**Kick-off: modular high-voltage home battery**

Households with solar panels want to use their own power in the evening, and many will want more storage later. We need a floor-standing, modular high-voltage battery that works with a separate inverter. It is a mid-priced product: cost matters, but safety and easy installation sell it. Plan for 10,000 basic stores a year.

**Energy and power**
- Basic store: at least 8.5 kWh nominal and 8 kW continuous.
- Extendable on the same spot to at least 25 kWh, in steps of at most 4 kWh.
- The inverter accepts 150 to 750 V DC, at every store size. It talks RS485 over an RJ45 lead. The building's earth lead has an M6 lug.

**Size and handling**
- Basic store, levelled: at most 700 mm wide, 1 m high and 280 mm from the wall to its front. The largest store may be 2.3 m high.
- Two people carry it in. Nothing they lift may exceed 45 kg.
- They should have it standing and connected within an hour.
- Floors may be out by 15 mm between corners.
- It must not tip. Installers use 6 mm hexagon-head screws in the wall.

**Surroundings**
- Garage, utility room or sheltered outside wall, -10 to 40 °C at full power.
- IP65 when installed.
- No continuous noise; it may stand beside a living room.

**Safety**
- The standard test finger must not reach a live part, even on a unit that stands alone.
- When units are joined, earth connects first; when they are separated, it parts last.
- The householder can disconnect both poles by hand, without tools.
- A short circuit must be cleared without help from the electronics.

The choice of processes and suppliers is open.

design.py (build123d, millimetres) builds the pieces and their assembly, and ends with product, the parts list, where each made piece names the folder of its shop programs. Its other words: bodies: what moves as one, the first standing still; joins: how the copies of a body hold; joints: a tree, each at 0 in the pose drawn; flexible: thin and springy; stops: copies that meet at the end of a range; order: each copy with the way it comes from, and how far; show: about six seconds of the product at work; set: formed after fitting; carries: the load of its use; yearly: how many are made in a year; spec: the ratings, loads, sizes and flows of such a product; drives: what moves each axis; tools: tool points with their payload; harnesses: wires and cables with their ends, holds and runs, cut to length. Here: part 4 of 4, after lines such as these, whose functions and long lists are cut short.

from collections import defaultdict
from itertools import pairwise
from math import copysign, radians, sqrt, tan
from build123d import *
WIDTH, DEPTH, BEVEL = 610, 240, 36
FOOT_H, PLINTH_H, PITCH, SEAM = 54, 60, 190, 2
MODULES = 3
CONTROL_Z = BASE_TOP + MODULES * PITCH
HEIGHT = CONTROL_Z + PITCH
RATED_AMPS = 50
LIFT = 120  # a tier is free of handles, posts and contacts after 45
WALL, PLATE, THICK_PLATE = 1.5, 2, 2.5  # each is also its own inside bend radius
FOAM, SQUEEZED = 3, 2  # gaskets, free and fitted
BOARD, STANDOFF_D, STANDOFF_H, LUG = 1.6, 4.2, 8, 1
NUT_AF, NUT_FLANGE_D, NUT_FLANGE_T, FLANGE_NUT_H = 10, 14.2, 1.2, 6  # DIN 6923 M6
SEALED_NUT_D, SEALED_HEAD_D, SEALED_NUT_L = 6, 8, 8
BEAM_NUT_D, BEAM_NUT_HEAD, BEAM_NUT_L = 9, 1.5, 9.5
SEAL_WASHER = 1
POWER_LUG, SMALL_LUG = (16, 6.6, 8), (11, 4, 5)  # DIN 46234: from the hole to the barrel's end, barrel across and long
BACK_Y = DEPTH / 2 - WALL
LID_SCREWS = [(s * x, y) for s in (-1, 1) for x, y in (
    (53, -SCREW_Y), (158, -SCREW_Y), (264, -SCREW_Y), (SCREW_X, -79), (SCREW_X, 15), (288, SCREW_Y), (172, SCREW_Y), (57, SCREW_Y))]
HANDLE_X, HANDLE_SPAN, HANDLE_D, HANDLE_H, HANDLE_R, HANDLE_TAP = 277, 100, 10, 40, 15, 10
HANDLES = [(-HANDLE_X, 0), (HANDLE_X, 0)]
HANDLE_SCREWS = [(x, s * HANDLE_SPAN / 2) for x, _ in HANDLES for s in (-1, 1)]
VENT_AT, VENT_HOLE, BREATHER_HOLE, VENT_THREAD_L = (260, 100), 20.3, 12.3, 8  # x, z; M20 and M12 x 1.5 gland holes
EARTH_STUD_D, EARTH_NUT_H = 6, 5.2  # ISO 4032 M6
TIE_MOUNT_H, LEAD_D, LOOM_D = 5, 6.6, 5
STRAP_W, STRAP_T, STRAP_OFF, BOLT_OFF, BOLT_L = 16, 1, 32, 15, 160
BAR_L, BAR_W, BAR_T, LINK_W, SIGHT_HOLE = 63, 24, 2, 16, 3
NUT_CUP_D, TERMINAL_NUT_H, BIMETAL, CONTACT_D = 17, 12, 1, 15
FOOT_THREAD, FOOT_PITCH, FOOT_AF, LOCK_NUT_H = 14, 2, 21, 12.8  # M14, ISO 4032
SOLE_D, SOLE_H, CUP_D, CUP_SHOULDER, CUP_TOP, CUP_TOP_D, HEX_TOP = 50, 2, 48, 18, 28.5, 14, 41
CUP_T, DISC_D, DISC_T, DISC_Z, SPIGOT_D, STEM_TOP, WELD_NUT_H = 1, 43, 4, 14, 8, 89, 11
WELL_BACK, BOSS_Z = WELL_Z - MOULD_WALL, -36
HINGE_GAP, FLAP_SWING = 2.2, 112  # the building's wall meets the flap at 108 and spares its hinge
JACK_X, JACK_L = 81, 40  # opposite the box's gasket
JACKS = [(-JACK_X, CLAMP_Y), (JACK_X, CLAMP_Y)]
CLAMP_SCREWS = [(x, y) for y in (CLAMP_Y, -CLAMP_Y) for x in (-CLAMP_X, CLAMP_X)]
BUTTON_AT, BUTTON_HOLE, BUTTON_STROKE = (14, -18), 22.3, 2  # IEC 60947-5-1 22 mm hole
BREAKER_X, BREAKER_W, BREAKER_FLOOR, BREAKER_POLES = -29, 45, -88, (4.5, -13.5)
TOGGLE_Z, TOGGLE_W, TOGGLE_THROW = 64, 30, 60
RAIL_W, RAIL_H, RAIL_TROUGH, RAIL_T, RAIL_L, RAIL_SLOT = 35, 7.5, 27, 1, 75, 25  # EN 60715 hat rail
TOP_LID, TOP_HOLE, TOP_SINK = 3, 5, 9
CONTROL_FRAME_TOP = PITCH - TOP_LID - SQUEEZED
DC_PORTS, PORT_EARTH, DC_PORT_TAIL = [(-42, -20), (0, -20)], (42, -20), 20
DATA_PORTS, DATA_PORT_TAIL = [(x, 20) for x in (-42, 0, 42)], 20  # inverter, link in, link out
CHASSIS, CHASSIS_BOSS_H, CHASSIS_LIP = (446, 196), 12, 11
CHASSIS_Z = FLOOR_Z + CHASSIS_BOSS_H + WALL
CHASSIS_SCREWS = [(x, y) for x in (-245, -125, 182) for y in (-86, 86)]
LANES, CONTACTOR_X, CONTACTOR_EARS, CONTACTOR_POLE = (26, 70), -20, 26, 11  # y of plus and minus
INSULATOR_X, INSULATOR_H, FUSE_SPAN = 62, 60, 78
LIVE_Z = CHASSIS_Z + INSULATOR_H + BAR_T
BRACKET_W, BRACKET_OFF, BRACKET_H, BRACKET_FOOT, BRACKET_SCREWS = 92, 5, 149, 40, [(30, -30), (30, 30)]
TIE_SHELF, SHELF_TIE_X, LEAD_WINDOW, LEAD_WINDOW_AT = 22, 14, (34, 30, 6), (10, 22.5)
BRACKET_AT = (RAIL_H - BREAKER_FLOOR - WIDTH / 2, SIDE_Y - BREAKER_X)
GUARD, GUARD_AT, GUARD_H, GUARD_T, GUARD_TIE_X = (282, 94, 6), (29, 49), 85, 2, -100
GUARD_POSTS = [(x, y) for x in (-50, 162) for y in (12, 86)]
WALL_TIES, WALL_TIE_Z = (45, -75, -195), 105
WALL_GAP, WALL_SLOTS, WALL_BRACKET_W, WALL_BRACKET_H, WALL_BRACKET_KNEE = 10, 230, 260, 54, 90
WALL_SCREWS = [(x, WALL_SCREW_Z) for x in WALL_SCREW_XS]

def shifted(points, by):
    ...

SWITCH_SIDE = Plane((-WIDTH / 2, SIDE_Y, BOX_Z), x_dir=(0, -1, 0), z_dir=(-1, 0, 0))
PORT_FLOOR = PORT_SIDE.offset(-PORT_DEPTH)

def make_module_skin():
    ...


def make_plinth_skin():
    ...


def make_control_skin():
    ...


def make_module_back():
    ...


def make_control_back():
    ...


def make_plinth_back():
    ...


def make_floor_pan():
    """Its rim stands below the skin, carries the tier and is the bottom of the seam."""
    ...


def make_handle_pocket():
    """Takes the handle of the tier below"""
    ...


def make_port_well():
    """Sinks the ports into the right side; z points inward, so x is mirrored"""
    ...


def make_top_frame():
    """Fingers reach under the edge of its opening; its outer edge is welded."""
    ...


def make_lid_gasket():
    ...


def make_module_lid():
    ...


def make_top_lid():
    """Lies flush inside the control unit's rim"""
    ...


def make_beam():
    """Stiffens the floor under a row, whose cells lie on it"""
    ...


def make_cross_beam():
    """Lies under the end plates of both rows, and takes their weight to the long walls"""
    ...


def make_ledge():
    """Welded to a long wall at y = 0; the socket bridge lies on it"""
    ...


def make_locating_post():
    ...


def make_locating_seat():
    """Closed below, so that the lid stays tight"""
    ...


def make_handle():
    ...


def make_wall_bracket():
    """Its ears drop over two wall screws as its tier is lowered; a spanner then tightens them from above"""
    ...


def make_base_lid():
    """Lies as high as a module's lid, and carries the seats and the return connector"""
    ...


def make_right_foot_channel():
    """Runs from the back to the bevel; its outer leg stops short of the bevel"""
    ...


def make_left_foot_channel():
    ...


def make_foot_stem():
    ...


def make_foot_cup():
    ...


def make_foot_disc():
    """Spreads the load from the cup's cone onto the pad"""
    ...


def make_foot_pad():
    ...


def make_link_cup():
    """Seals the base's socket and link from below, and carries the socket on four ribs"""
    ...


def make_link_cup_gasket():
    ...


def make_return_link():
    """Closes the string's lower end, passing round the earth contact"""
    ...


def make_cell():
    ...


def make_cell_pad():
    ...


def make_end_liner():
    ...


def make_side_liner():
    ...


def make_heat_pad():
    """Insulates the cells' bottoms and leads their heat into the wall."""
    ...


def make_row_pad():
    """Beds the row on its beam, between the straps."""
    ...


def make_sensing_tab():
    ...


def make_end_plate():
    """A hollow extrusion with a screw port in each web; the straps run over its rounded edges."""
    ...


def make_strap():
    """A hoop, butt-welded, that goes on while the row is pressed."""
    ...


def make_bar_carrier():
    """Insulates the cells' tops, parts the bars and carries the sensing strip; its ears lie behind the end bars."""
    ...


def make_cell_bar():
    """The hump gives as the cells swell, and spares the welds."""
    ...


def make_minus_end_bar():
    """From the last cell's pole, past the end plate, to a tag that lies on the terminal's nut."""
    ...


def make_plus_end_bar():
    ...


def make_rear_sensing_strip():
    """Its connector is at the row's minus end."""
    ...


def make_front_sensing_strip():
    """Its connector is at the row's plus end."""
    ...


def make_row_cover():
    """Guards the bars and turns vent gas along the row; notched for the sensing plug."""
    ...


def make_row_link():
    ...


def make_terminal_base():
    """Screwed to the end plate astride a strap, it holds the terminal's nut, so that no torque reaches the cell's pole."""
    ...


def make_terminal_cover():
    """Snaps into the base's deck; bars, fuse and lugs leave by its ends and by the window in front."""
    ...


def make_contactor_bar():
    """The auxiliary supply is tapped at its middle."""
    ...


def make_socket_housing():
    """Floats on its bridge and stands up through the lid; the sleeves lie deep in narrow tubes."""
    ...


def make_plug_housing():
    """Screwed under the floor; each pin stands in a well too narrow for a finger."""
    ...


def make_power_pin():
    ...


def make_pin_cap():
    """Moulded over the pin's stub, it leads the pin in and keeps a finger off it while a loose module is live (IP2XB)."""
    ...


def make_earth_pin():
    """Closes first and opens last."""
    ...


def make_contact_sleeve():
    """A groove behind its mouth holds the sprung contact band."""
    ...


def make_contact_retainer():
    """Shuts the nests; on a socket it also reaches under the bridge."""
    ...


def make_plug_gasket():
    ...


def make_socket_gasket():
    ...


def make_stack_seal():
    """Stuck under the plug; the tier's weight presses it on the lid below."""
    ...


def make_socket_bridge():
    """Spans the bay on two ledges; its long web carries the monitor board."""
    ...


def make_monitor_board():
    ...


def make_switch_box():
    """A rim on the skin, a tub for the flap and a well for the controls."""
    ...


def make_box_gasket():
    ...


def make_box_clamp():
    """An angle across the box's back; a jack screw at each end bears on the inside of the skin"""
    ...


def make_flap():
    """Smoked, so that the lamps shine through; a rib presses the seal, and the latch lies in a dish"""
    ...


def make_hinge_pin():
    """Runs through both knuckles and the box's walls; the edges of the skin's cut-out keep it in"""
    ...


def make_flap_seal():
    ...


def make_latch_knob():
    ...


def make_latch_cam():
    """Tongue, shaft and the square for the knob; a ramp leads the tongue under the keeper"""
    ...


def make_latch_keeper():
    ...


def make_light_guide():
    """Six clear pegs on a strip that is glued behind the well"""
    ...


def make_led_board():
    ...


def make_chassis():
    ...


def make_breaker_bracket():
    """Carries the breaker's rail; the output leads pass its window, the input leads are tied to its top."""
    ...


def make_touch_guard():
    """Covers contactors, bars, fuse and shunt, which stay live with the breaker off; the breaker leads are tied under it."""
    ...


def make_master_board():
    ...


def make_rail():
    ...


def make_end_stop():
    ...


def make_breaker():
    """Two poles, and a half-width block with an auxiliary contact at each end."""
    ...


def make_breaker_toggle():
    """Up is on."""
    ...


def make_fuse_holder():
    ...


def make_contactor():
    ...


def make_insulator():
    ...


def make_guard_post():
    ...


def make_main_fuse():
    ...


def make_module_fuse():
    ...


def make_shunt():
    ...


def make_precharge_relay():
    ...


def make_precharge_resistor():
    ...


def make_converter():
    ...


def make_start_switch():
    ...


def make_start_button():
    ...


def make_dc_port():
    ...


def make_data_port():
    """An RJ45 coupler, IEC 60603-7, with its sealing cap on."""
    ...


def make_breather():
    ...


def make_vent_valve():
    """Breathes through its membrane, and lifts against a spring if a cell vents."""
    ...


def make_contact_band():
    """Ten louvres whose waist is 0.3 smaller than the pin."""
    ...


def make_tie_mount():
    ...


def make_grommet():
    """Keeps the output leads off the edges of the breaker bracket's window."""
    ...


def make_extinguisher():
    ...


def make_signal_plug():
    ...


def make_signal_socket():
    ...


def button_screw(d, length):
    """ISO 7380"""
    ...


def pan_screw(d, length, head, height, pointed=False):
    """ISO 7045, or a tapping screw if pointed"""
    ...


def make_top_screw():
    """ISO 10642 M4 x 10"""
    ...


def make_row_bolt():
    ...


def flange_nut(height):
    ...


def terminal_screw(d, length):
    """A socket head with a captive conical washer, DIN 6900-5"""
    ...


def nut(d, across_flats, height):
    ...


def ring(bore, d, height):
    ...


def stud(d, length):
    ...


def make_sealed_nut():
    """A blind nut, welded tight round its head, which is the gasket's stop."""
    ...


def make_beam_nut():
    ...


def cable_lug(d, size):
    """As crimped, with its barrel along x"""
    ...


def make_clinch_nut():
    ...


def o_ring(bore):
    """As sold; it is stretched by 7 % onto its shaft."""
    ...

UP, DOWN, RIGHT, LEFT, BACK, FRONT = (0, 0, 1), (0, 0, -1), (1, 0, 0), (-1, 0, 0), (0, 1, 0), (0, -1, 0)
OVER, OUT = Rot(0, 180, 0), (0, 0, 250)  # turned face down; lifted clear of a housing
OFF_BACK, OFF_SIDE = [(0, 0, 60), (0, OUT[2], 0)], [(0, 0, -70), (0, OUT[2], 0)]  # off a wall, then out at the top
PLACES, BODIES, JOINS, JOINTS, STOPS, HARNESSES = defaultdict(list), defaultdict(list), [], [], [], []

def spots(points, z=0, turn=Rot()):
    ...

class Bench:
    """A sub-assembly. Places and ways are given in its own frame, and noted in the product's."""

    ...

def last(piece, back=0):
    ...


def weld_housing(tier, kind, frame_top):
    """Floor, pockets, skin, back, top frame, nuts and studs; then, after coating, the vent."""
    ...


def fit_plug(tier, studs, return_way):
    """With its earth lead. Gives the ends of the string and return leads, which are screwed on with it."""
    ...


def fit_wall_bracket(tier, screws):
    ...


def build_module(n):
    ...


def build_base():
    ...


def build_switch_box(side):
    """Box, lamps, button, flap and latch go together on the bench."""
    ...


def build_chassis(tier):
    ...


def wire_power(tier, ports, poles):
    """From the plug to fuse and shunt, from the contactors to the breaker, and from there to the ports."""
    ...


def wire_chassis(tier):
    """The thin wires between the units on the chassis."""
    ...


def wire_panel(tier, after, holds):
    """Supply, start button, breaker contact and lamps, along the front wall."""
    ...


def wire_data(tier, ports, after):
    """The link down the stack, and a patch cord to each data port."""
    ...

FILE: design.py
def build_control_unit():
    tier = Bench("control unit", "control unit", Pos(0, 0, CONTROL_Z))
    wrap, _, studs = weld_housing(tier, "Control", CONTROL_FRAME_TOP)
    poles = fit_plug(tier, studs, LEFT)
    ports = tier.at(PORT_FLOOR.location)
    ports.put("Earth nut", Pos(*PORT_EARTH))
    ports.put("Earth lock nut", Pos(*PORT_EARTH, EARTH_NUT_H))
    for piece, at in zip(("Plus port", "Minus port"), DC_PORTS):
        ports.put(piece, Pos(*at))
    ports.put("Data port", spots(DATA_PORTS))
    ports.put("Port nut", spots(DC_PORTS + DATA_PORTS, -WALL, OVER), path=OFF_SIDE)
    side = tier.at(SWITCH_SIDE.location)
    side.fit(build_switch_box(side))
    for name, turn in (("lower", Rot(0, 0, 180)), ("upper", Rot())):
        clamp = side.aside(f"{name} clamp", turn)
        clamp.put("Clinch nut M4", spots(JACKS, BOSS_Z), press=clamp.put("Box clamp"))
        for k, at in enumerate(JACKS, 1):  # set finger-tight, until the rim lies on the skin, then locked
            jack = clamp.aside(f"jack {k}", Pos(*at) * OVER)
            jack.put("Jack screw", Pos(0, 0, WALL + JACK_L))
            jack.put("Jack nut", Pos(0, 0, PLATE - BOSS_Z), DOWN)
            clamp.fit(jack, DOWN)
        side.fit(clamp, path=[OFF_SIDE[0], (10, 0, 0), OFF_SIDE[1]])
    side.put("Tapping screw", spots(CLAMP_SCREWS, BOSS_Z - PLATE, OVER), path=OFF_SIDE)
    tier.fit(build_chassis(tier), path=[(0, 0, 35), (20, 0, 0), OUT])
    tier.put("Screw M4x8", spots(CHASSIS_SCREWS, CHASSIS_Z))

    gear = tier.aside("breaker")
    bracket = gear.put("Breaker bracket", Pos(*BRACKET_AT, CHASSIS_Z))
    gear.put("Grommet", Pos(*BRACKET_AT, CHASSIS_Z) * Plane.YZ.location * Pos(*LEAD_WINDOW_AT), LEFT, snap=bracket)
    din = gear.at(SWITCH_SIDE.location * Pos(BREAKER_X, 0, BREAKER_FLOOR))
    rail = din.put("Rail", Pos(0, 0, -RAIL_H))
    din.put("Screw M4x8", spots([(-RAIL_SLOT, 0), (RAIL_SLOT, 0)], RAIL_T - RAIL_H))
    breaker = din.put("Breaker", snap=rail)
    toggle = din.put_moving_part("Breaker toggle", Location(), "toggle")
    tier.fit(gear, path=[(0, 0, 0.3), (36, 0, 0), OUT])  # the switch box covers its terminals' screws, so the leads are clamped before this step
    tier.put("Screw M4x8", spots(shifted(BRACKET_SCREWS, BRACKET_AT), CHASSIS_Z + THICK_PLATE))
    JOINTS.append({"name": "breaker", "type": "hinge", "on": tier.body, "moves": "toggle", "at": din.point(0, 0, TOGGLE_Z), "axis": FRONT,
                   "range": [0, TOGGLE_THROW], "holds_by": [breaker, toggle]})
    STOPS.extend({"joint": "breaker", "at": angle, "between": [toggle, breaker]} for angle in (0, TOGGLE_THROW))

    wire_power(tier, ports, poles)
    wire_chassis(tier)
    mounts = {f"t{k}": tier.tie_mount(Plane((x, -BACK_Y, WALL_TIE_Z), x_dir=LEFT, z_dir=BACK), wrap, LOOM_D, 25) for k, x in enumerate(WALL_TIES, 1)}
    wire_panel(tier, last("Tie mount"), mounts)
    wire_data(tier, ports, last("Tie mount"))
    tier.put("Touch guard", Pos(0, 0, CHASSIS_Z + GUARD_H))
    tier.put("Screw M4x8", spots(GUARD_POSTS, CHASSIS_Z + GUARD_H + GUARD_T))
    tier.put("Lid gasket", Pos(0, 0, CONTROL_FRAME_TOP))
    cover = tier.aside("lid", Pos(0, 0, PITCH - TOP_LID))
    cover.put("Top lid")
    cover.put("Handle", spots(HANDLES, TOP_LID))
    cover.put("Seal washer", spots(HANDLE_SCREWS, 0, OVER), DOWN)
    cover.put("Screw M5x10", spots(HANDLE_SCREWS, -SEAL_WASHER, OVER), DOWN)
    tier.fit(cover)
    tier.put("Top screw", spots(LID_SCREWS, PITCH))
    fit_wall_bracket(tier, WALL_SCREWS)
    return tier


def stack_tower():
    """On site, tier after tier is lowered onto the base; weight, posts, seats and wall brackets hold them."""
    site = below = build_base()
    for n, tier in enumerate([*(build_module(k + 1) for k in range(MODULES)), build_control_unit()], 1):
        site.fit(tier)
        JOINTS.append({"name": f"lift {tier.name}", "type": "slide", "on": below.body, "moves": tier.body, "at": tier.point(0, 0, 0), "axis": UP,
                       "range": [0, LIFT], "lifts_off": True, "comes_out": True})
        STOPS.append({"joint": f"lift {tier.name}", "at": 0, "between": [f"Floor pan-{n}", f"Top frame-{n}"]})
        below = tier
    return site.steps


ORDER = stack_tower()


def copies(name, piece):
    return [place * piece for place in PLACES[name]]


if __name__ == "__main__":
    assembly = Compound(children=[
        *copies("Plinth skin", make_plinth_skin()),  # Plinth skin
        *copies("Plinth back", make_plinth_back()),  # Plinth back
        *copies("Base lid", make_base_lid()),  # Base lid
        *copies("Left foot channel", make_left_foot_channel()),  # Left foot channel
        *copies("Right foot channel", make_right_foot_channel()),  # Right foot channel
        *copies("Foot stem", make_foot_stem()),  # Foot stem
        *copies("Foot cup", make_foot_cup()),  # Foot cup
        *copies("Foot disc", make_foot_disc()),  # Foot disc
        *copies("Foot pad", make_foot_pad()),  # Foot pad
        *copies("Link cup", make_link_cup()),  # Link cup
        *copies("Link cup gasket", make_link_cup_gasket()),  # Link cup gasket
        *copies("Return link", make_return_link()),  # Return link
        *copies("Module skin", make_module_skin()),  # Module skin
        *copies("Module back", make_module_back()),  # Module back
        *copies("Floor pan", make_floor_pan()),  # Floor pan
        *copies("Handle pocket", make_handle_pocket()),  # Handle pocket
        *copies("Locating post", make_locating_post()),  # Locating post
        *copies("Locating seat", make_locating_seat()),  # Locating seat
        *copies("Beam", make_beam()),  # Beam
        *copies("Cross beam", make_cross_beam()),  # Cross beam
        *copies("Ledge", make_ledge()),  # Ledge
        *copies("Top frame", make_top_frame()),  # Top frame
        *copies("Lid gasket", make_lid_gasket()),  # Lid gasket
        *copies("Module lid", make_module_lid()),  # Module lid
        *copies("Handle", make_handle()),  # Handle
        *copies("Cell pad", make_cell_pad()),  # Cell pad
        *copies("End liner", make_end_liner()),  # End liner
        *copies("Side liner", make_side_liner()),  # Side liner
        *copies("Heat pad", make_heat_pad()),  # Heat pad
        *copies("Row pad", make_row_pad()),  # Row pad
        *copies("End plate", make_end_plate()),  # End plate
        *copies("Strap", make_strap()),  # Strap
        *copies("Bar carrier", make_bar_carrier()),  # Bar carrier
        *copies("Cell bar", make_cell_bar()),  # Cell bar
        *copies("Plus end bar", make_plus_end_bar()),  # Plus end bar
        *copies("Minus end bar", make_minus_end_bar()),  # Minus end bar
        *copies("Rear sensing strip", make_rear_sensing_strip()),  # Rear sensing strip
        *copies("Front sensing strip", make_front_sensing_strip()),  # Front sensing strip
        *copies("Sensing tab", make_sensing_tab()),  # Sensing tab
        *copies("Row cover", make_row_cover()),  # Row cover
        *copies("Row link", make_row_link()),  # Row link
        *copies("Terminal base", make_terminal_base()),  # Terminal base
        *copies("Terminal cover", make_terminal_cover()),  # Terminal cover
        *copies("Socket housing", make_socket_housing()),  # Socket housing
        *copies("Plug housing", make_plug_housing()),  # Plug housing
        *copies("Power pin", make_power_pin()),  # Power pin
        *copies("Pin cap", make_pin_cap()),  # Pin cap
        *copies("Earth pin", make_earth_pin()),  # Earth pin
        *copies("Contact sleeve", make_contact_sleeve()),  # Contact sleeve
        *copies("Contact retainer", make_contact_retainer()),  # Contact retainer
        *copies("Plug gasket", make_plug_gasket()),  # Plug gasket
        *copies("Socket gasket", make_socket_gasket()),  # Socket gasket
        *copies("Stack seal", make_stack_seal()),  # Stack seal
        *copies("Socket bridge", make_socket_bridge()),  # Socket bridge
        *copies("Monitor board", make_monitor_board()),  # Monitor board
        *copies("Control skin", make_control_skin()),  # Control skin
        *copies("Control back", make_control_back()),  # Control back
        *copies("Port well", make_port_well()),  # Port well
        *copies("Top lid", make_top_lid()),  # Top lid
        *copies("Wall bracket", make_wall_bracket()),  # Wall bracket
        *copies("Switch box", make_switch_box()),  # Switch box
        *copies("Box gasket", make_box_gasket()),  # Box gasket
        *copies("Box clamp", make_box_clamp()),  # Box clamp
        *copies("Flap", make_flap()),  # Flap
        *copies("Hinge pin", make_hinge_pin()),  # Hinge pin
        *copies("Flap seal", make_flap_seal()),  # Flap seal
        *copies("Latch knob", make_latch_knob()),  # Latch knob
        *copies("Latch cam", make_latch_cam()),  # Latch cam
        *copies("Latch keeper", make_latch_keeper()),  # Latch keeper
        *copies("Light guide", make_light_guide()),  # Light guide
        *copies("LED board", make_led_board()),  # LED board
        *copies("Chassis", make_chassis()),  # Chassis
        *copies("Breaker bracket", make_breaker_bracket()),  # Breaker bracket
        *copies("Contactor bar", make_contactor_bar()),  # Contactor bar
        *copies("Touch guard", make_touch_guard()),  # Touch guard
        *copies("Master board", make_master_board()),  # Master board
        *copies("Cell", make_cell()),  # Cell
        *copies("Contact band", make_contact_band()),  # Contact band
        *copies("Tie mount", make_tie_mount()),  # Tie mount
        *copies("Grommet", make_grommet()),  # Grommet
        *copies("Signal plug", make_signal_plug()),  # Signal plug
        *copies("Signal socket", make_signal_socket()),  # Signal socket
        *copies("Vent valve", make_vent_valve()),  # Vent valve
        *copies("Breather", make_breather()),  # Breather
        *copies("Breather nut", nut(12, 17, 5)),  # Breather nut
        *copies("Extinguisher", make_extinguisher()),  # Extinguisher

        *copies("Breaker", make_breaker()),  # Breaker
        *copies("Breaker toggle", make_breaker_toggle()),  # Breaker toggle
        *copies("Rail", make_rail()),  # Rail
        *copies("End stop", make_end_stop()),  # End stop
        *copies("Fuse holder", make_fuse_holder()),  # Fuse holder
        *copies("Contactor", make_contactor()),  # Contactor
        *copies("Insulator", make_insulator()),  # Insulator
        *copies("Main fuse", make_main_fuse()),  # Main fuse
        *copies("Module fuse", make_module_fuse()),  # Module fuse
        *copies("Fuse spacer", ring(6.4, CONTACT_D, BAR_T + BIMETAL)),  # Fuse spacer
        *copies("Bimetal washer", ring(6.4, CONTACT_D, BIMETAL)),  # Bimetal washer
        *copies("Guard post", make_guard_post()),  # Guard post
        *copies("Shunt", make_shunt()),  # Shunt
        *copies("Precharge relay", make_precharge_relay()),  # Precharge relay
        *copies("Precharge resistor", make_precharge_resistor()),  # Precharge resistor
        *copies("Converter", make_converter()),  # Converter
        *copies("Start switch", make_start_switch()),  # Start switch
        *copies("Start button", make_start_button()),  # Start button
        *copies("Switch nut", nut(22, 25, 3)),  # Switch nut
        *copies("Plus port", make_dc_port()),  # Plus port
        *copies("Minus port", make_dc_port()),  # Minus port
        *copies("Data port", make_data_port()),  # Data port
        *copies("Port nut", nut(20, 26, 5)),  # Port nut
        *copies("Weld nut", nut(FOOT_THREAD, 22, WELD_NUT_H)),  # Weld nut
        *copies("Weld boss", ring(4, 10, CHASSIS_BOSS_H)),  # Weld boss
        *copies("Sealed nut", make_sealed_nut()),  # Sealed nut
        *copies("Beam weld nut", make_beam_nut()),  # Beam weld nut
        *copies("Seal washer", ring(5.3, 10, SEAL_WASHER)),  # Seal washer
        *copies("Cable lug M5", cable_lug(5, POWER_LUG)),  # Cable lug M5
        *copies("Cable lug M6", cable_lug(6, POWER_LUG)),  # Cable lug M6
        *copies("Wire lug M4", cable_lug(4, SMALL_LUG)),  # Wire lug M4
        *copies("Wire lug M5", cable_lug(5, SMALL_LUG)),  # Wire lug M5
        *copies("Terminal screw M4", terminal_screw(4, 8)),  # Terminal screw M4
        *copies("Terminal screw M5", terminal_screw(5, 8)),  # Terminal screw M5
        *copies("Terminal screw M6", terminal_screw(6, 12)),  # Terminal screw M6
        *copies("Lock nut", nut(FOOT_THREAD, FOOT_AF, LOCK_NUT_H)),  # Lock nut
        *copies("Earth nut", nut(6, 10, EARTH_NUT_H)),  # Earth nut
        *copies("Nut M4", nut(4, 7, 3.2)),  # Nut M4
        *copies("Earth stud", stud(6, 18)),  # Earth stud
        *copies("Cup stud", stud(4, 12)),  # Cup stud
        *copies("Terminal nut", flange_nut(TERMINAL_NUT_H)),  # Terminal nut
        *copies("Earth lock nut", flange_nut(FLANGE_NUT_H)),  # Earth lock nut
        *copies("Clinch nut M4", make_clinch_nut()),  # Clinch nut M4
        *copies("Standoff", ring(3, STANDOFF_D, STANDOFF_H)),  # Standoff
        *copies("Row bolt", make_row_bolt()),  # Row bolt
        *copies("Screw M3x6", pan_screw(3, 6, 5.6, 2.4)),  # Screw M3x6
        *copies("Screw M4x8", button_screw(4, 8)),  # Screw M4x8
        *copies("Screw M5x10", button_screw(5, 10)),  # Screw M5x10
        *copies("Screw M6x10", button_screw(6, 10)),  # Screw M6x10
        *copies("Top screw", make_top_screw()),  # Top screw
        *copies("Tapping screw", pan_screw(3.5, 9.5, 6.6, 2.9, pointed=True)),  # Tapping screw
        *copies("Latch washer", ring(4.3, 9, 0.8)),  # Latch washer
        *copies("Latch ring", o_ring(10)),  # Latch ring
        *copies("Hinge ring", o_ring(2.8)),  # Hinge ring
        *copies("Jack screw", pan_screw(4, JACK_L, 8, 3.1)),  # Jack screw
        *copies("Jack nut", nut(4, 7, 2)),  # Jack nut
    ])


def thread(d, pitch, start, end, male=False):
    return {"male": male, "d": d, "pitch": pitch, "from": start, "to": end}


GREY, DARK, ORANGE = "#5f646a paint", "#3a3c3f plastic", "#e2661a"
A2 = {"material": "stainless steel 304", "finish": "stainless steel"}  # for what gets wet
BREAKER = "DIN rail DC circuit breaker, 2 poles, 63 A 800 V 6 kA, with two auxiliary contacts"
BUTTON = "sealed push button 22 mm, momentary, 24 V 2 A"
DC_PORT_THREADS = [thread(20, 1.5, (0, 0, 0), (0, 0, -16), True), thread(6, 1, (0, 0, -DC_PORT_TAIL), (0, 0, 13 - DC_PORT_TAIL))]
TIERS = [f"lift module {n + 1}" for n in range(MODULES)] + ["lift control unit"]

product = {
    "name": "Stackable high-voltage home battery, 9.6 kWh",
    "yearly": 10000,
    "pieces": {
        "Plinth skin": {"folder": "plinth_skin", "material": "steel DC01", "finish": GREY},
        "Plinth back": {"folder": "plinth_back", "material": "steel DC01", "finish": GREY},
        "Base lid": {"folder": "base_lid", "material": "steel DC01", "finish": GREY},
        "Left foot channel": {"folder": "left_foot_channel", "material": "mild steel S235", "finish": GREY},
        "Right foot channel": {"folder": "right_foot_channel", "material": "mild steel S235", "finish": GREY},
        "Foot stem": {"folder": "foot_stem", "material": "cold-heading steel C10C", "finish": "zinc steel", "set": True, "threads": [thread(FOOT_THREAD, FOOT_PITCH, (0, 0, HEX_TOP), (0, 0, STEM_TOP), True)]},
        "Foot cup": {"folder": "foot_cup", "material": "stainless steel 304", "finish": "stainless steel"},
        "Foot disc": {"folder": "foot_disc", "material": "mild steel S235", "finish": "zinc steel"},
        "Foot pad": {"folder": "foot_pad", "material": "rubber NBR", "finish": "black rubber"},
        "Link cup": {"folder": "link_cup", "material": "PC-ABS V0", "finish": "black plastic"},
        "Link cup gasket": {"folder": "link_cup_gasket", "material": "foam", "finish": "black rubber"},
        "Return link": {"folder": "return_link", "material": "copper ETP", "finish": "tin"},
        "Module skin": {"folder": "module_skin", "material": "steel DC01", "finish": GREY},
        "Module back": {"folder": "module_back", "material": "steel DC01", "finish": GREY},
        "Floor pan": {"folder": "floor_pan", "material": "steel DC01", "finish": GREY},
        "Handle pocket": {"folder": "handle_pocket", "material": "steel DC01", "finish": GREY},
        "Locating post": {"folder": "locating_post", "material": "cold-heading steel C10C", "finish": GREY},
        "Locating seat": {"folder": "locating_seat", "material": "cold-heading steel C10C", "finish": GREY},
        "Beam": {"folder": "beam", "material": "steel DC01", "finish": GREY},
        "Cross beam": {"folder": "cross_beam", "material": "mild steel S235", "finish": GREY},
        "Ledge": {"folder": "ledge", "material": "steel DC01", "finish": GREY},
        "Top frame": {"folder": "top_frame", "material": "steel DC01", "finish": GREY},
        "Lid gasket": {"folder": "lid_gasket", "material": "foam", "finish": "black rubber"},  # closed-cell EPDM, like all gaskets but the stack seal
        "Module lid": {"folder": "module_lid", "material": "steel DC01", "finish": GREY},
        "Handle": {"folder": "handle", "material": "stainless steel 304", "finish": "stainless steel"},
        "Cell pad": {"folder": "cell_pad", "material": "foam", "finish": "dark grey rubber"},
        "End liner": {"folder": "end_liner", "material": "PC V0", "finish": "black plastic"},
        "Side liner": {"folder": "side_liner", "material": "PC V0", "finish": "clear"},
        "Heat pad": {"folder": "heat_pad", "material": "silicone", "finish": "light grey rubber"},  # a soft ceramic-filled gap pad
        "Row pad": {"folder": "row_pad", "material": "foam", "finish": "dark grey rubber"},
        "End plate": {"folder": "end_plate", "material": "aluminium 6063-T6", "finish": "aluminium"},
        "Strap": {"folder": "strap", "material": "stainless steel 304", "finish": "stainless steel"},
        "Bar carrier": {"folder": "bar_carrier", "material": "PC-ABS V0", "finish": "white plastic"},
        "Cell bar": {"folder": "cell_bar", "material": "aluminium 1350", "finish": "aluminium"},
        "Plus end bar": {"folder": "plus_end_bar", "material": "aluminium 1350", "finish": "aluminium"},
        "Minus end bar": {"folder": "minus_end_bar", "material": "aluminium 1350", "finish": "aluminium"},
        "Rear sensing strip": {"folder": "rear_sensing_strip", "material": "FR4", "finish": "green plastic"},
        "Front sensing strip": {"folder": "front_sensing_strip", "material": "FR4", "finish": "green plastic"},
        "Sensing tab": {"folder": "sensing_tab", "material": "nickel alloy 200", "finish": "nickel"},
        "Row cover": {"folder": "row_cover", "material": "mica sheet", "finish": "#c9bfa5 plastic"},
        "Row link": {"folder": "row_link", "material": "copper ETP", "finish": f"{ORANGE} paint"},  # insulated between its two tinned ends only
        "Terminal base": {"folder": "terminal_base", "material": "PBT-GF30 V0", "finish": "black plastic"},
        "Terminal cover": {"folder": "terminal_cover", "material": "PC-ABS V0", "finish": f"{ORANGE} plastic"},
        "Socket housing": {"folder": "socket_housing", "material": "PBT-GF30 V0", "finish": "black plastic"},
        "Plug housing": {"folder": "plug_housing", "material": "PBT-GF30 V0", "finish": "black plastic"},
        "Power pin": {"folder": "power_pin", "material": "copper ETP", "finish": "silver"},
        "Pin cap": {"folder": "pin_cap", "material": "PA6 V0", "finish": "black plastic"},
        "Earth pin": {"folder": "earth_pin", "material": "copper ETP", "finish": "silver"},
        "Contact sleeve": {"folder": "contact_sleeve", "material": "copper CuCr1Zr", "finish": "silver"},
        "Contact retainer": {"folder": "contact_retainer", "material": "PC V0", "finish": "black plastic"},
        "Plug gasket": {"folder": "plug_gasket", "material": "foam", "finish": "black rubber"},
        "Socket gasket": {"folder": "socket_gasket", "material": "foam", "finish": "black rubber"},
        "Stack seal": {"folder": "stack_seal", "material": "foam", "finish": "black rubber"},  # a 10 kPa silicone foam, which the control unit's weight seats
        "Socket bridge": {"folder": "socket_bridge", "material": "galvanised steel DX51D", "finish": "zinc steel"},
        "Monitor board": {"folder": "monitor_board", "material": "FR4", "finish": "green plastic"},
        "Control skin": {"folder": "control_skin", "material": "steel DC01", "finish": GREY},
        "Control back": {"folder": "control_back", "material": "steel DC01", "finish": GREY},
        "Port well": {"folder": "port_well", "material": "steel DC01", "finish": GREY},
        "Top lid": {"folder": "top_lid", "material": "aluminium 5052-H32", "finish": GREY},
        "Wall bracket": {"folder": "wall_bracket", "material": "steel DC01", "finish": GREY},
        "Switch box": {"folder": "switch_box", "material": "PC-ABS V0", "finish": DARK},
        "Box gasket": {"folder": "box_gasket", "material": "foam", "finish": "black rubber"},
        "Box clamp": {"folder": "box_clamp", "material": "galvanised steel DX51D", "finish": "zinc steel"},
        "Flap": {"folder": "flap", "material": "PC V0", "finish": DARK},  # smoked, not opaque
        "Hinge pin": {"folder": "hinge_pin", "material": "stainless steel 304", "finish": "stainless steel"},
        "Flap seal": {"folder": "flap_seal", "material": "foam", "finish": "black rubber"},
        "Latch knob": {"folder": "latch_knob", "material": "PA6", "finish": "black plastic"},
        "Latch cam": {"folder": "latch_cam", "material": "PA6-GF30", "finish": "black plastic"},
        "Latch keeper": {"folder": "latch_keeper", "material": "galvanised steel DX51D", "finish": "zinc steel"},
        "Light guide": {"folder": "light_guide", "material": "PC", "finish": "clear"},
        "LED board": {"folder": "led_board", "material": "FR4", "finish": "green plastic"},
        "Chassis": {"folder": "chassis", "material": "galvanised steel DX51D", "finish": "zinc steel"},
        "Breaker bracket": {"folder": "breaker_bracket", "material": "galvanised steel DX51D", "finish": "zinc steel"},
        "Contactor bar": {"folder": "contactor_bar", "material": "copper ETP", "finish": "tin"},
        "Touch guard": {"folder": "touch_guard", "material": "PC V0", "finish": "clear"},
        "Master board": {"folder": "master_board", "material": "FR4", "finish": "green plastic"},
        "Cell": {"bought": "prismatic LFP cell 3.2 V 50 Ah, 148 x 40 x 100, film-wrapped", "material": "aluminium", "finish": "#1f56b5 plastic", "grams": 1150},
        "Contact band": {"bought": "louvred contact band for a 6 mm pin, 100 A", "material": "beryllium copper", "finish": "silver", "grams": 0.15, "flexible": True},
        "Tie mount": {"bought": "self-adhesive cable tie mount 19 x 19", "material": "PA6", "finish": "white plastic", "grams": 0.8},
        "Grommet": {"bought": "oblong cable grommet for a 34 x 30 hole in 2.5 mm sheet", "material": "rubber EPDM", "finish": "black rubber", "grams": 2.2},
        "Signal plug": {"bought": "blind-mate signal insert, 12 pins, 3 A", "material": "PBT-GF30 V0", "finish": "black plastic", "grams": 6},
        "Signal socket": {"bought": "blind-mate signal insert, 12 sockets, 3 A", "material": "PBT-GF30 V0", "finish": "black plastic", "grams": 8},
        "Vent valve": {"bought": "relief vent M20 x 1.5 with breathing membrane, opens at 4 kPa, IP67", "material": "aluminium", "finish": "aluminium", "grams": 12,
            "threads": [thread(20, 1.5, (0, 0, 0), (0, 0, -VENT_THREAD_L), True)]},
        "Breather": {"bought": "membrane breather M12 x 1.5, IP67", "material": "PA6", "finish": "black plastic", "grams": 3,
            "threads": [thread(12, 1.5, (0, 0, 0), (0, 0, -VENT_THREAD_L), True)]},
        "Breather nut": {"bought": "gland lock nut M12 x 1.5", "material": "PA6", "finish": "black plastic", "grams": 1,
            "threads": [thread(12, 1.5, (0, 0, 0), (0, 0, 5))]},
        "Extinguisher": {"bought": "self-adhesive aerosol extinguisher, 10 g charge, 170 C", "material": "stainless steel", "finish": "#b3261e paint", "grams": 80},
        "Breaker": {"bought": BREAKER, "material": "PA6", "finish": "white plastic", "grams": 300},
        "Breaker toggle": {"bought": BREAKER, "material": "PA6", "finish": "black plastic", "grams": 6},
        "Rail": {"bought": "DIN rail EN 60715 35 x 7.5, slotted, 75 long", "material": "steel", "finish": "zinc steel", "grams": 25},
        "End stop": {"bought": "snap-on end stop for DIN rail, 5 wide", "material": "PA6", "finish": "grey plastic", "grams": 5},
        "Fuse holder": {"bought": "DIN rail fuse holder, 2 poles, with 10x38 fuses 4 A 1000 V DC", "material": "PA6", "finish": "white plastic", "grams": 130},
        "Contactor": {"bought": "sealed DC contactor 100 A 900 V, coil 24 V 3 W, M5 terminals", "material": "PBT-GF30 V0", "finish": "black plastic", "grams": 200,
            "threads": [thread(5, 0.8, (x, 0, LIVE_Z - CHASSIS_Z), (x, 0, LIVE_Z - CHASSIS_Z - 9)) for x in (-CONTACTOR_POLE, CONTACTOR_POLE)]},
        "Insulator": {"bought": "stand-off insulator 1000 V, 60 high, M6", "material": "BMC", "finish": "#a3281e plastic", "grams": 55,
            "threads": [thread(6, 1, (0, 0, 0), (0, 0, 14)), thread(6, 1, (0, 0, INSULATOR_H), (0, 0, INSULATOR_H - 14))]},
        "Main fuse": {"bought": "battery fuse gBat 80 A 750 V DC 20 kA, bolted tags", "material": "ceramic", "finish": "white plastic", "grams": 110},
        "Module fuse": {"bought": "battery fuse aBat 100 A 750 V DC 20 kA, bolted tags", "material": "ceramic", "finish": "white plastic", "grams": 55},
        "Fuse spacer": {"bought": "copper spacer ring 6.4 x 15 x 3, tinned", "material": "copper", "finish": "tin", "grams": 3.9},
        "Bimetal washer": {"bought": "copper-clad aluminium washer M6, 15 x 1", "material": "aluminium", "finish": "copper", "grams": 0.7},
        "Guard post": {"bought": "hexagon spacer M4 x 85, male and female", "material": "PA6", "finish": "white plastic", "grams": 5,
            "threads": [thread(4, 0.7, (0, 0, 0), (0, 0, -6), True), thread(4, 0.7, (0, 0, GUARD_H), (0, 0, GUARD_H - 10))]},
        "Shunt": {"bought": "current shunt 100 A 60 mV, for M6 bolts", "material": "brass", "finish": "brass", "grams": 42},
        "Precharge relay": {"bought": "precharge relay 10 A 750 V DC, coil 24 V 2 W", "material": "PBT-GF30 V0", "finish": "black plastic", "grams": 60},
        "Precharge resistor": {"bought": "aluminium-clad resistor 100 ohm, size 50, for pulses", "material": "aluminium", "finish": "#c9a646 paint", "grams": 35},
        "Converter": {"bought": "isolated DC converter, 100 to 1000 V in, 24 V 1 A out, with remote on/off", "material": "PC V0", "finish": "black plastic", "grams": 300},
        "Start switch": {"bought": BUTTON, "material": "stainless steel", "finish": "stainless steel", "grams": 25,
            "threads": [thread(22, 1, (0, 0, 0), (0, 0, -14), True)]},
        "Start button": {"bought": BUTTON, "material": "stainless steel", "finish": "stainless steel", "grams": 4},
        "Switch nut": {"bought": "panel nut M22 x 1", "material": "brass", "finish": "nickel", "grams": 4,
            "threads": [thread(22, 1, (0, 0, 0), (0, 0, 3))]},
        "Plus port": {"bought": "sealed storage receptacle 70 A 1000 V DC, M20, keyed plus", "material": "PA6", "finish": f"{ORANGE} plastic", "grams": 30, "threads": DC_PORT_THREADS},
        "Minus port": {"bought": "sealed storage receptacle 70 A 1000 V DC, M20, keyed minus", "material": "PA6", "finish": "black plastic", "grams": 30, "threads": DC_PORT_THREADS},
        "Data port": {"bought": "sealed RJ45 panel coupler M20 with cap, IP67", "material": "PA6", "finish": "black plastic", "grams": 18,
            "threads": [thread(20, 1.5, (0, 0, 0), (0, 0, -DATA_PORT_TAIL), True)]},
        "Port nut": {"bought": "gland lock nut M20 x 1.5", "material": "PA6", "finish": "black plastic", "grams": 2,
            "threads": [thread(20, 1.5, (0, 0, 0), (0, 0, 5))]},
        "Weld nut": {"bought": "weld nut DIN 929 M14", "material": "mild steel S235", "finish": GREY, "grams": 22,
            "threads": [thread(FOOT_THREAD, FOOT_PITCH, (0, 0, 0), (0, 0, WELD_NUT_H))]},
        "Weld boss": {"bought": "tapped weld boss M4, 10 x 12", "material": "mild steel S235", "finish": GREY, "grams": 6,
            "threads": [thread(4, 0.7, (0, 0, CHASSIS_BOSS_H), (0, 0, 0))]},
        "Sealed nut": {"bought": "blind round weld nut M4 with collar", "material": "mild steel S235", "finish": GREY, "grams": 2,
            "threads": [thread(4, 0.7, (0, 0, SQUEEZED), (0, 0, 1 - SEALED_NUT_L))]},
        "Beam weld nut": {"bought": "round flanged weld nut M6", "material": "mild steel S235", "finish": GREY, "grams": 4,
            "threads": [thread(6, 1, (0, 0, BEAM_NUT_HEAD), (0, 0, -BEAM_NUT_L))]},
        "Seal washer": {"bought": "bonded sealing washer M5, steel with an NBR lip", "material": "steel", "finish": "zinc steel", "grams": 0.4},
        "Cable lug M5": {"bought": "ring cable lug DIN 46234, M5, 10 mm2, tinned", "material": "copper", "finish": "tin", "grams": 2.3},
        "Cable lug M6": {"bought": "ring cable lug DIN 46234, M6, 10 mm2, tinned", "material": "copper", "finish": "tin", "grams": 2.4},
        "Wire lug M4": {"bought": "ring cable lug DIN 46234, M4, 1 mm2, tinned", "material": "copper", "finish": "tin", "grams": 0.7},
        "Wire lug M5": {"bought": "ring cable lug DIN 46234, M5, 1 mm2, tinned", "material": "copper", "finish": "tin", "grams": 0.9},
        "Terminal screw M4": {"bought": "socket screw M4 x 8 with captive conical washer", "material": "steel", "finish": "zinc steel", "grams": 2,
            "threads": [thread(4, 0.7, (0, 0, 0), (0, 0, -8), True)]},
        "Terminal screw M5": {"bought": "socket screw M5 x 8 with captive conical washer", "material": "steel", "finish": "zinc steel", "grams": 3,
            "threads": [thread(5, 0.8, (0, 0, 0), (0, 0, -8), True)]},
        "Terminal screw M6": {"bought": "socket screw M6 x 12 with captive conical washer", "material": "steel", "finish": "zinc steel", "grams": 6,
            "threads": [thread(6, 1, (0, 0, 0), (0, 0, -12), True)]},
        "Lock nut": {"bought": "ISO4032 M14"},
        "Earth nut": {"bought": "ISO4032 M6", **A2},
        "Nut M4": {"bought": "ISO4032 M4", **A2},
        "Earth stud": {"bought": "STUD M6x18", **A2},
        "Cup stud": {"bought": "STUD M4x12", **A2},
        "Terminal nut": {"bought": "tall flange nut M6, 10 across flats, 12 high", "material": "steel", "finish": "zinc steel", "grams": 6.5,
            "threads": [thread(6, 1, (0, 0, 0), (0, 0, TERMINAL_NUT_H))]},
        "Earth lock nut": {"bought": "serrated flange nut DIN 6923 M6", **A2, "grams": 3.3,
            "threads": [thread(6, 1, (0, 0, 0), (0, 0, FLANGE_NUT_H))]},
        "Clinch nut M4": {"bought": "CLINCH M4"},
        "Standoff": {"bought": "STANDOFF M3x8"},
        "Row bolt": {"bought": "hexagon flange bolt M6 x 160, class 8.8, thread 24", "material": "steel", "finish": "zinc steel", "grams": 40,
            "threads": [thread(6, 1, (0, 0, 24 - BOLT_L), (0, 0, -BOLT_L), True)]},
        "Screw M3x6": {"bought": "ISO7045 M3x6"},
        "Screw M4x8": {"bought": "ISO7380 M4x8", **A2},
        "Screw M5x10": {"bought": "ISO7380 M5x10", **A2},
        "Screw M6x10": {"bought": "ISO7380 M6x10"},
        "Top screw": {"bought": "ISO10642 M4x10", **A2, "finish": GREY},  # heads in the lid's colour
        "Tapping screw": {"bought": "TAPPING 3.5x9.5", **A2},
        "Latch washer": {"bought": "ISO7089 M4", **A2},
        "Latch ring": {"bought": "ORING 10x1.5"},
        "Hinge ring": {"bought": "ORING 2.8x1.5"},
        "Jack screw": {"bought": "ISO7045 M4x40"},
        "Jack nut": {"bought": "ISO4035 M4"},
    },
    "bodies": dict(BODIES),
    "joins": JOINS,
    "joints": JOINTS,
    "stops": STOPS,
    "drives": [],  # nothing is motor driven
    # String, 60 cells, 192 V 50 A: return link, then in each module minus lead, rear row, row link, front row, module fuse, plus lead.
    # Plus: string lead, main fuse, contactor 1, breaker, plus port. Minus: return leads, shunt, contactor 2, breaker, minus port.
    # Auxiliary, 192 V 2 A: both contactor bars, the fuse holder, then the converter; its plus also feeds resistor and precharge relay, across contactor 1.
    # The breaker's lower auxiliary contact starts the converter, by the remote pair.
    # Control, 24 V 1 A: converter to master board by the panel harness, which also reaches breaker contact, start button and LED board.
    # Coils, 0.33 A together: the master board's three drivers, by the coils harness; they drop if the breaker or the interlock loop opens.
    # Sensors: shunt by the shunt pair; string and output voltage by the precharge harness; cell taps and thermistors by each row's loom.
    # Each monitor board lives on its own cells, 64 V 0.5 A. Daisy chain and interlock loop pass the links; the base's bridge closes the loop.
    # Data: RS485 to the inverter port and CAN to both link ports, by patch cords.
    # Earth: outside stud, control housing, then from housing to housing through the leading contact of each connector.
    "harnesses": HARNESSES,
    "order": ORDER,
    "show": [
        {"move": {"latch": 90}, "seconds": 0.4},
        {"move": {"flap": FLAP_SWING}, "seconds": 0.7},
        {"move": {"breaker": TOGGLE_THROW}, "seconds": 0.3},
        {"move": dict.fromkeys(TIERS, LIFT * 0.6), "seconds": 1.5},
        {"move": dict.fromkeys(TIERS, 0), "seconds": 1.5},
        {"move": {"breaker": 0}, "seconds": 0.3},
        {"move": {"start": BUTTON_STROKE}, "seconds": 0.2},
        {"move": {"start": 0}, "seconds": 0.2},
        {"light": True, "seconds": 0.5},
        {"move": {"flap": 0}, "seconds": 0.7},
        {"move": {"latch": 0}, "seconds": 0.3},
    ],
    "carries": [{"on": [f"Top frame-{MODULES + 1}"], "newtons": 2165}],  # six more modules, as in the tallest tower
    "spec": {
        "size": [WIDTH, DEPTH + WALL_GAP, HEIGHT + HANDLE_H],
        "grams": 130000,
        "volts": 192, "amps": RATED_AMPS, "hz": 0, "ka": 2.5, "watts_lost": 170, "cooling": "AN", "ip": "IP65",
        "mates": [["Rail-1", "DIN rail"], ["Rail-2", "DIN rail"], ["Breaker-1", "DIN foot"], ["Fuse holder-1", "DIN foot"],
                  ["Switch box-1", "22 mm hole"], ["Port well-1", "gland hole M20"], ["Module back-1", "gland hole M20"],
                  ["Control back-1", "gland hole M12"], [f"Earth stud-{len(PLACES['Earth stud'])}", "stud M6"], ["Cable lug M6-1", "lug M6"],
                  ["Start switch-1", "22 mm device"], ["Breather-1", "gland M12"], ["Vent valve-1", "gland M20"], ["Socket housing-2", "stack connector"]],
        "swap": {"pull": UP, "grip": f"Handle-{2 * MODULES}", "release": "breaker", "live": False, "tools": False},
    },
}
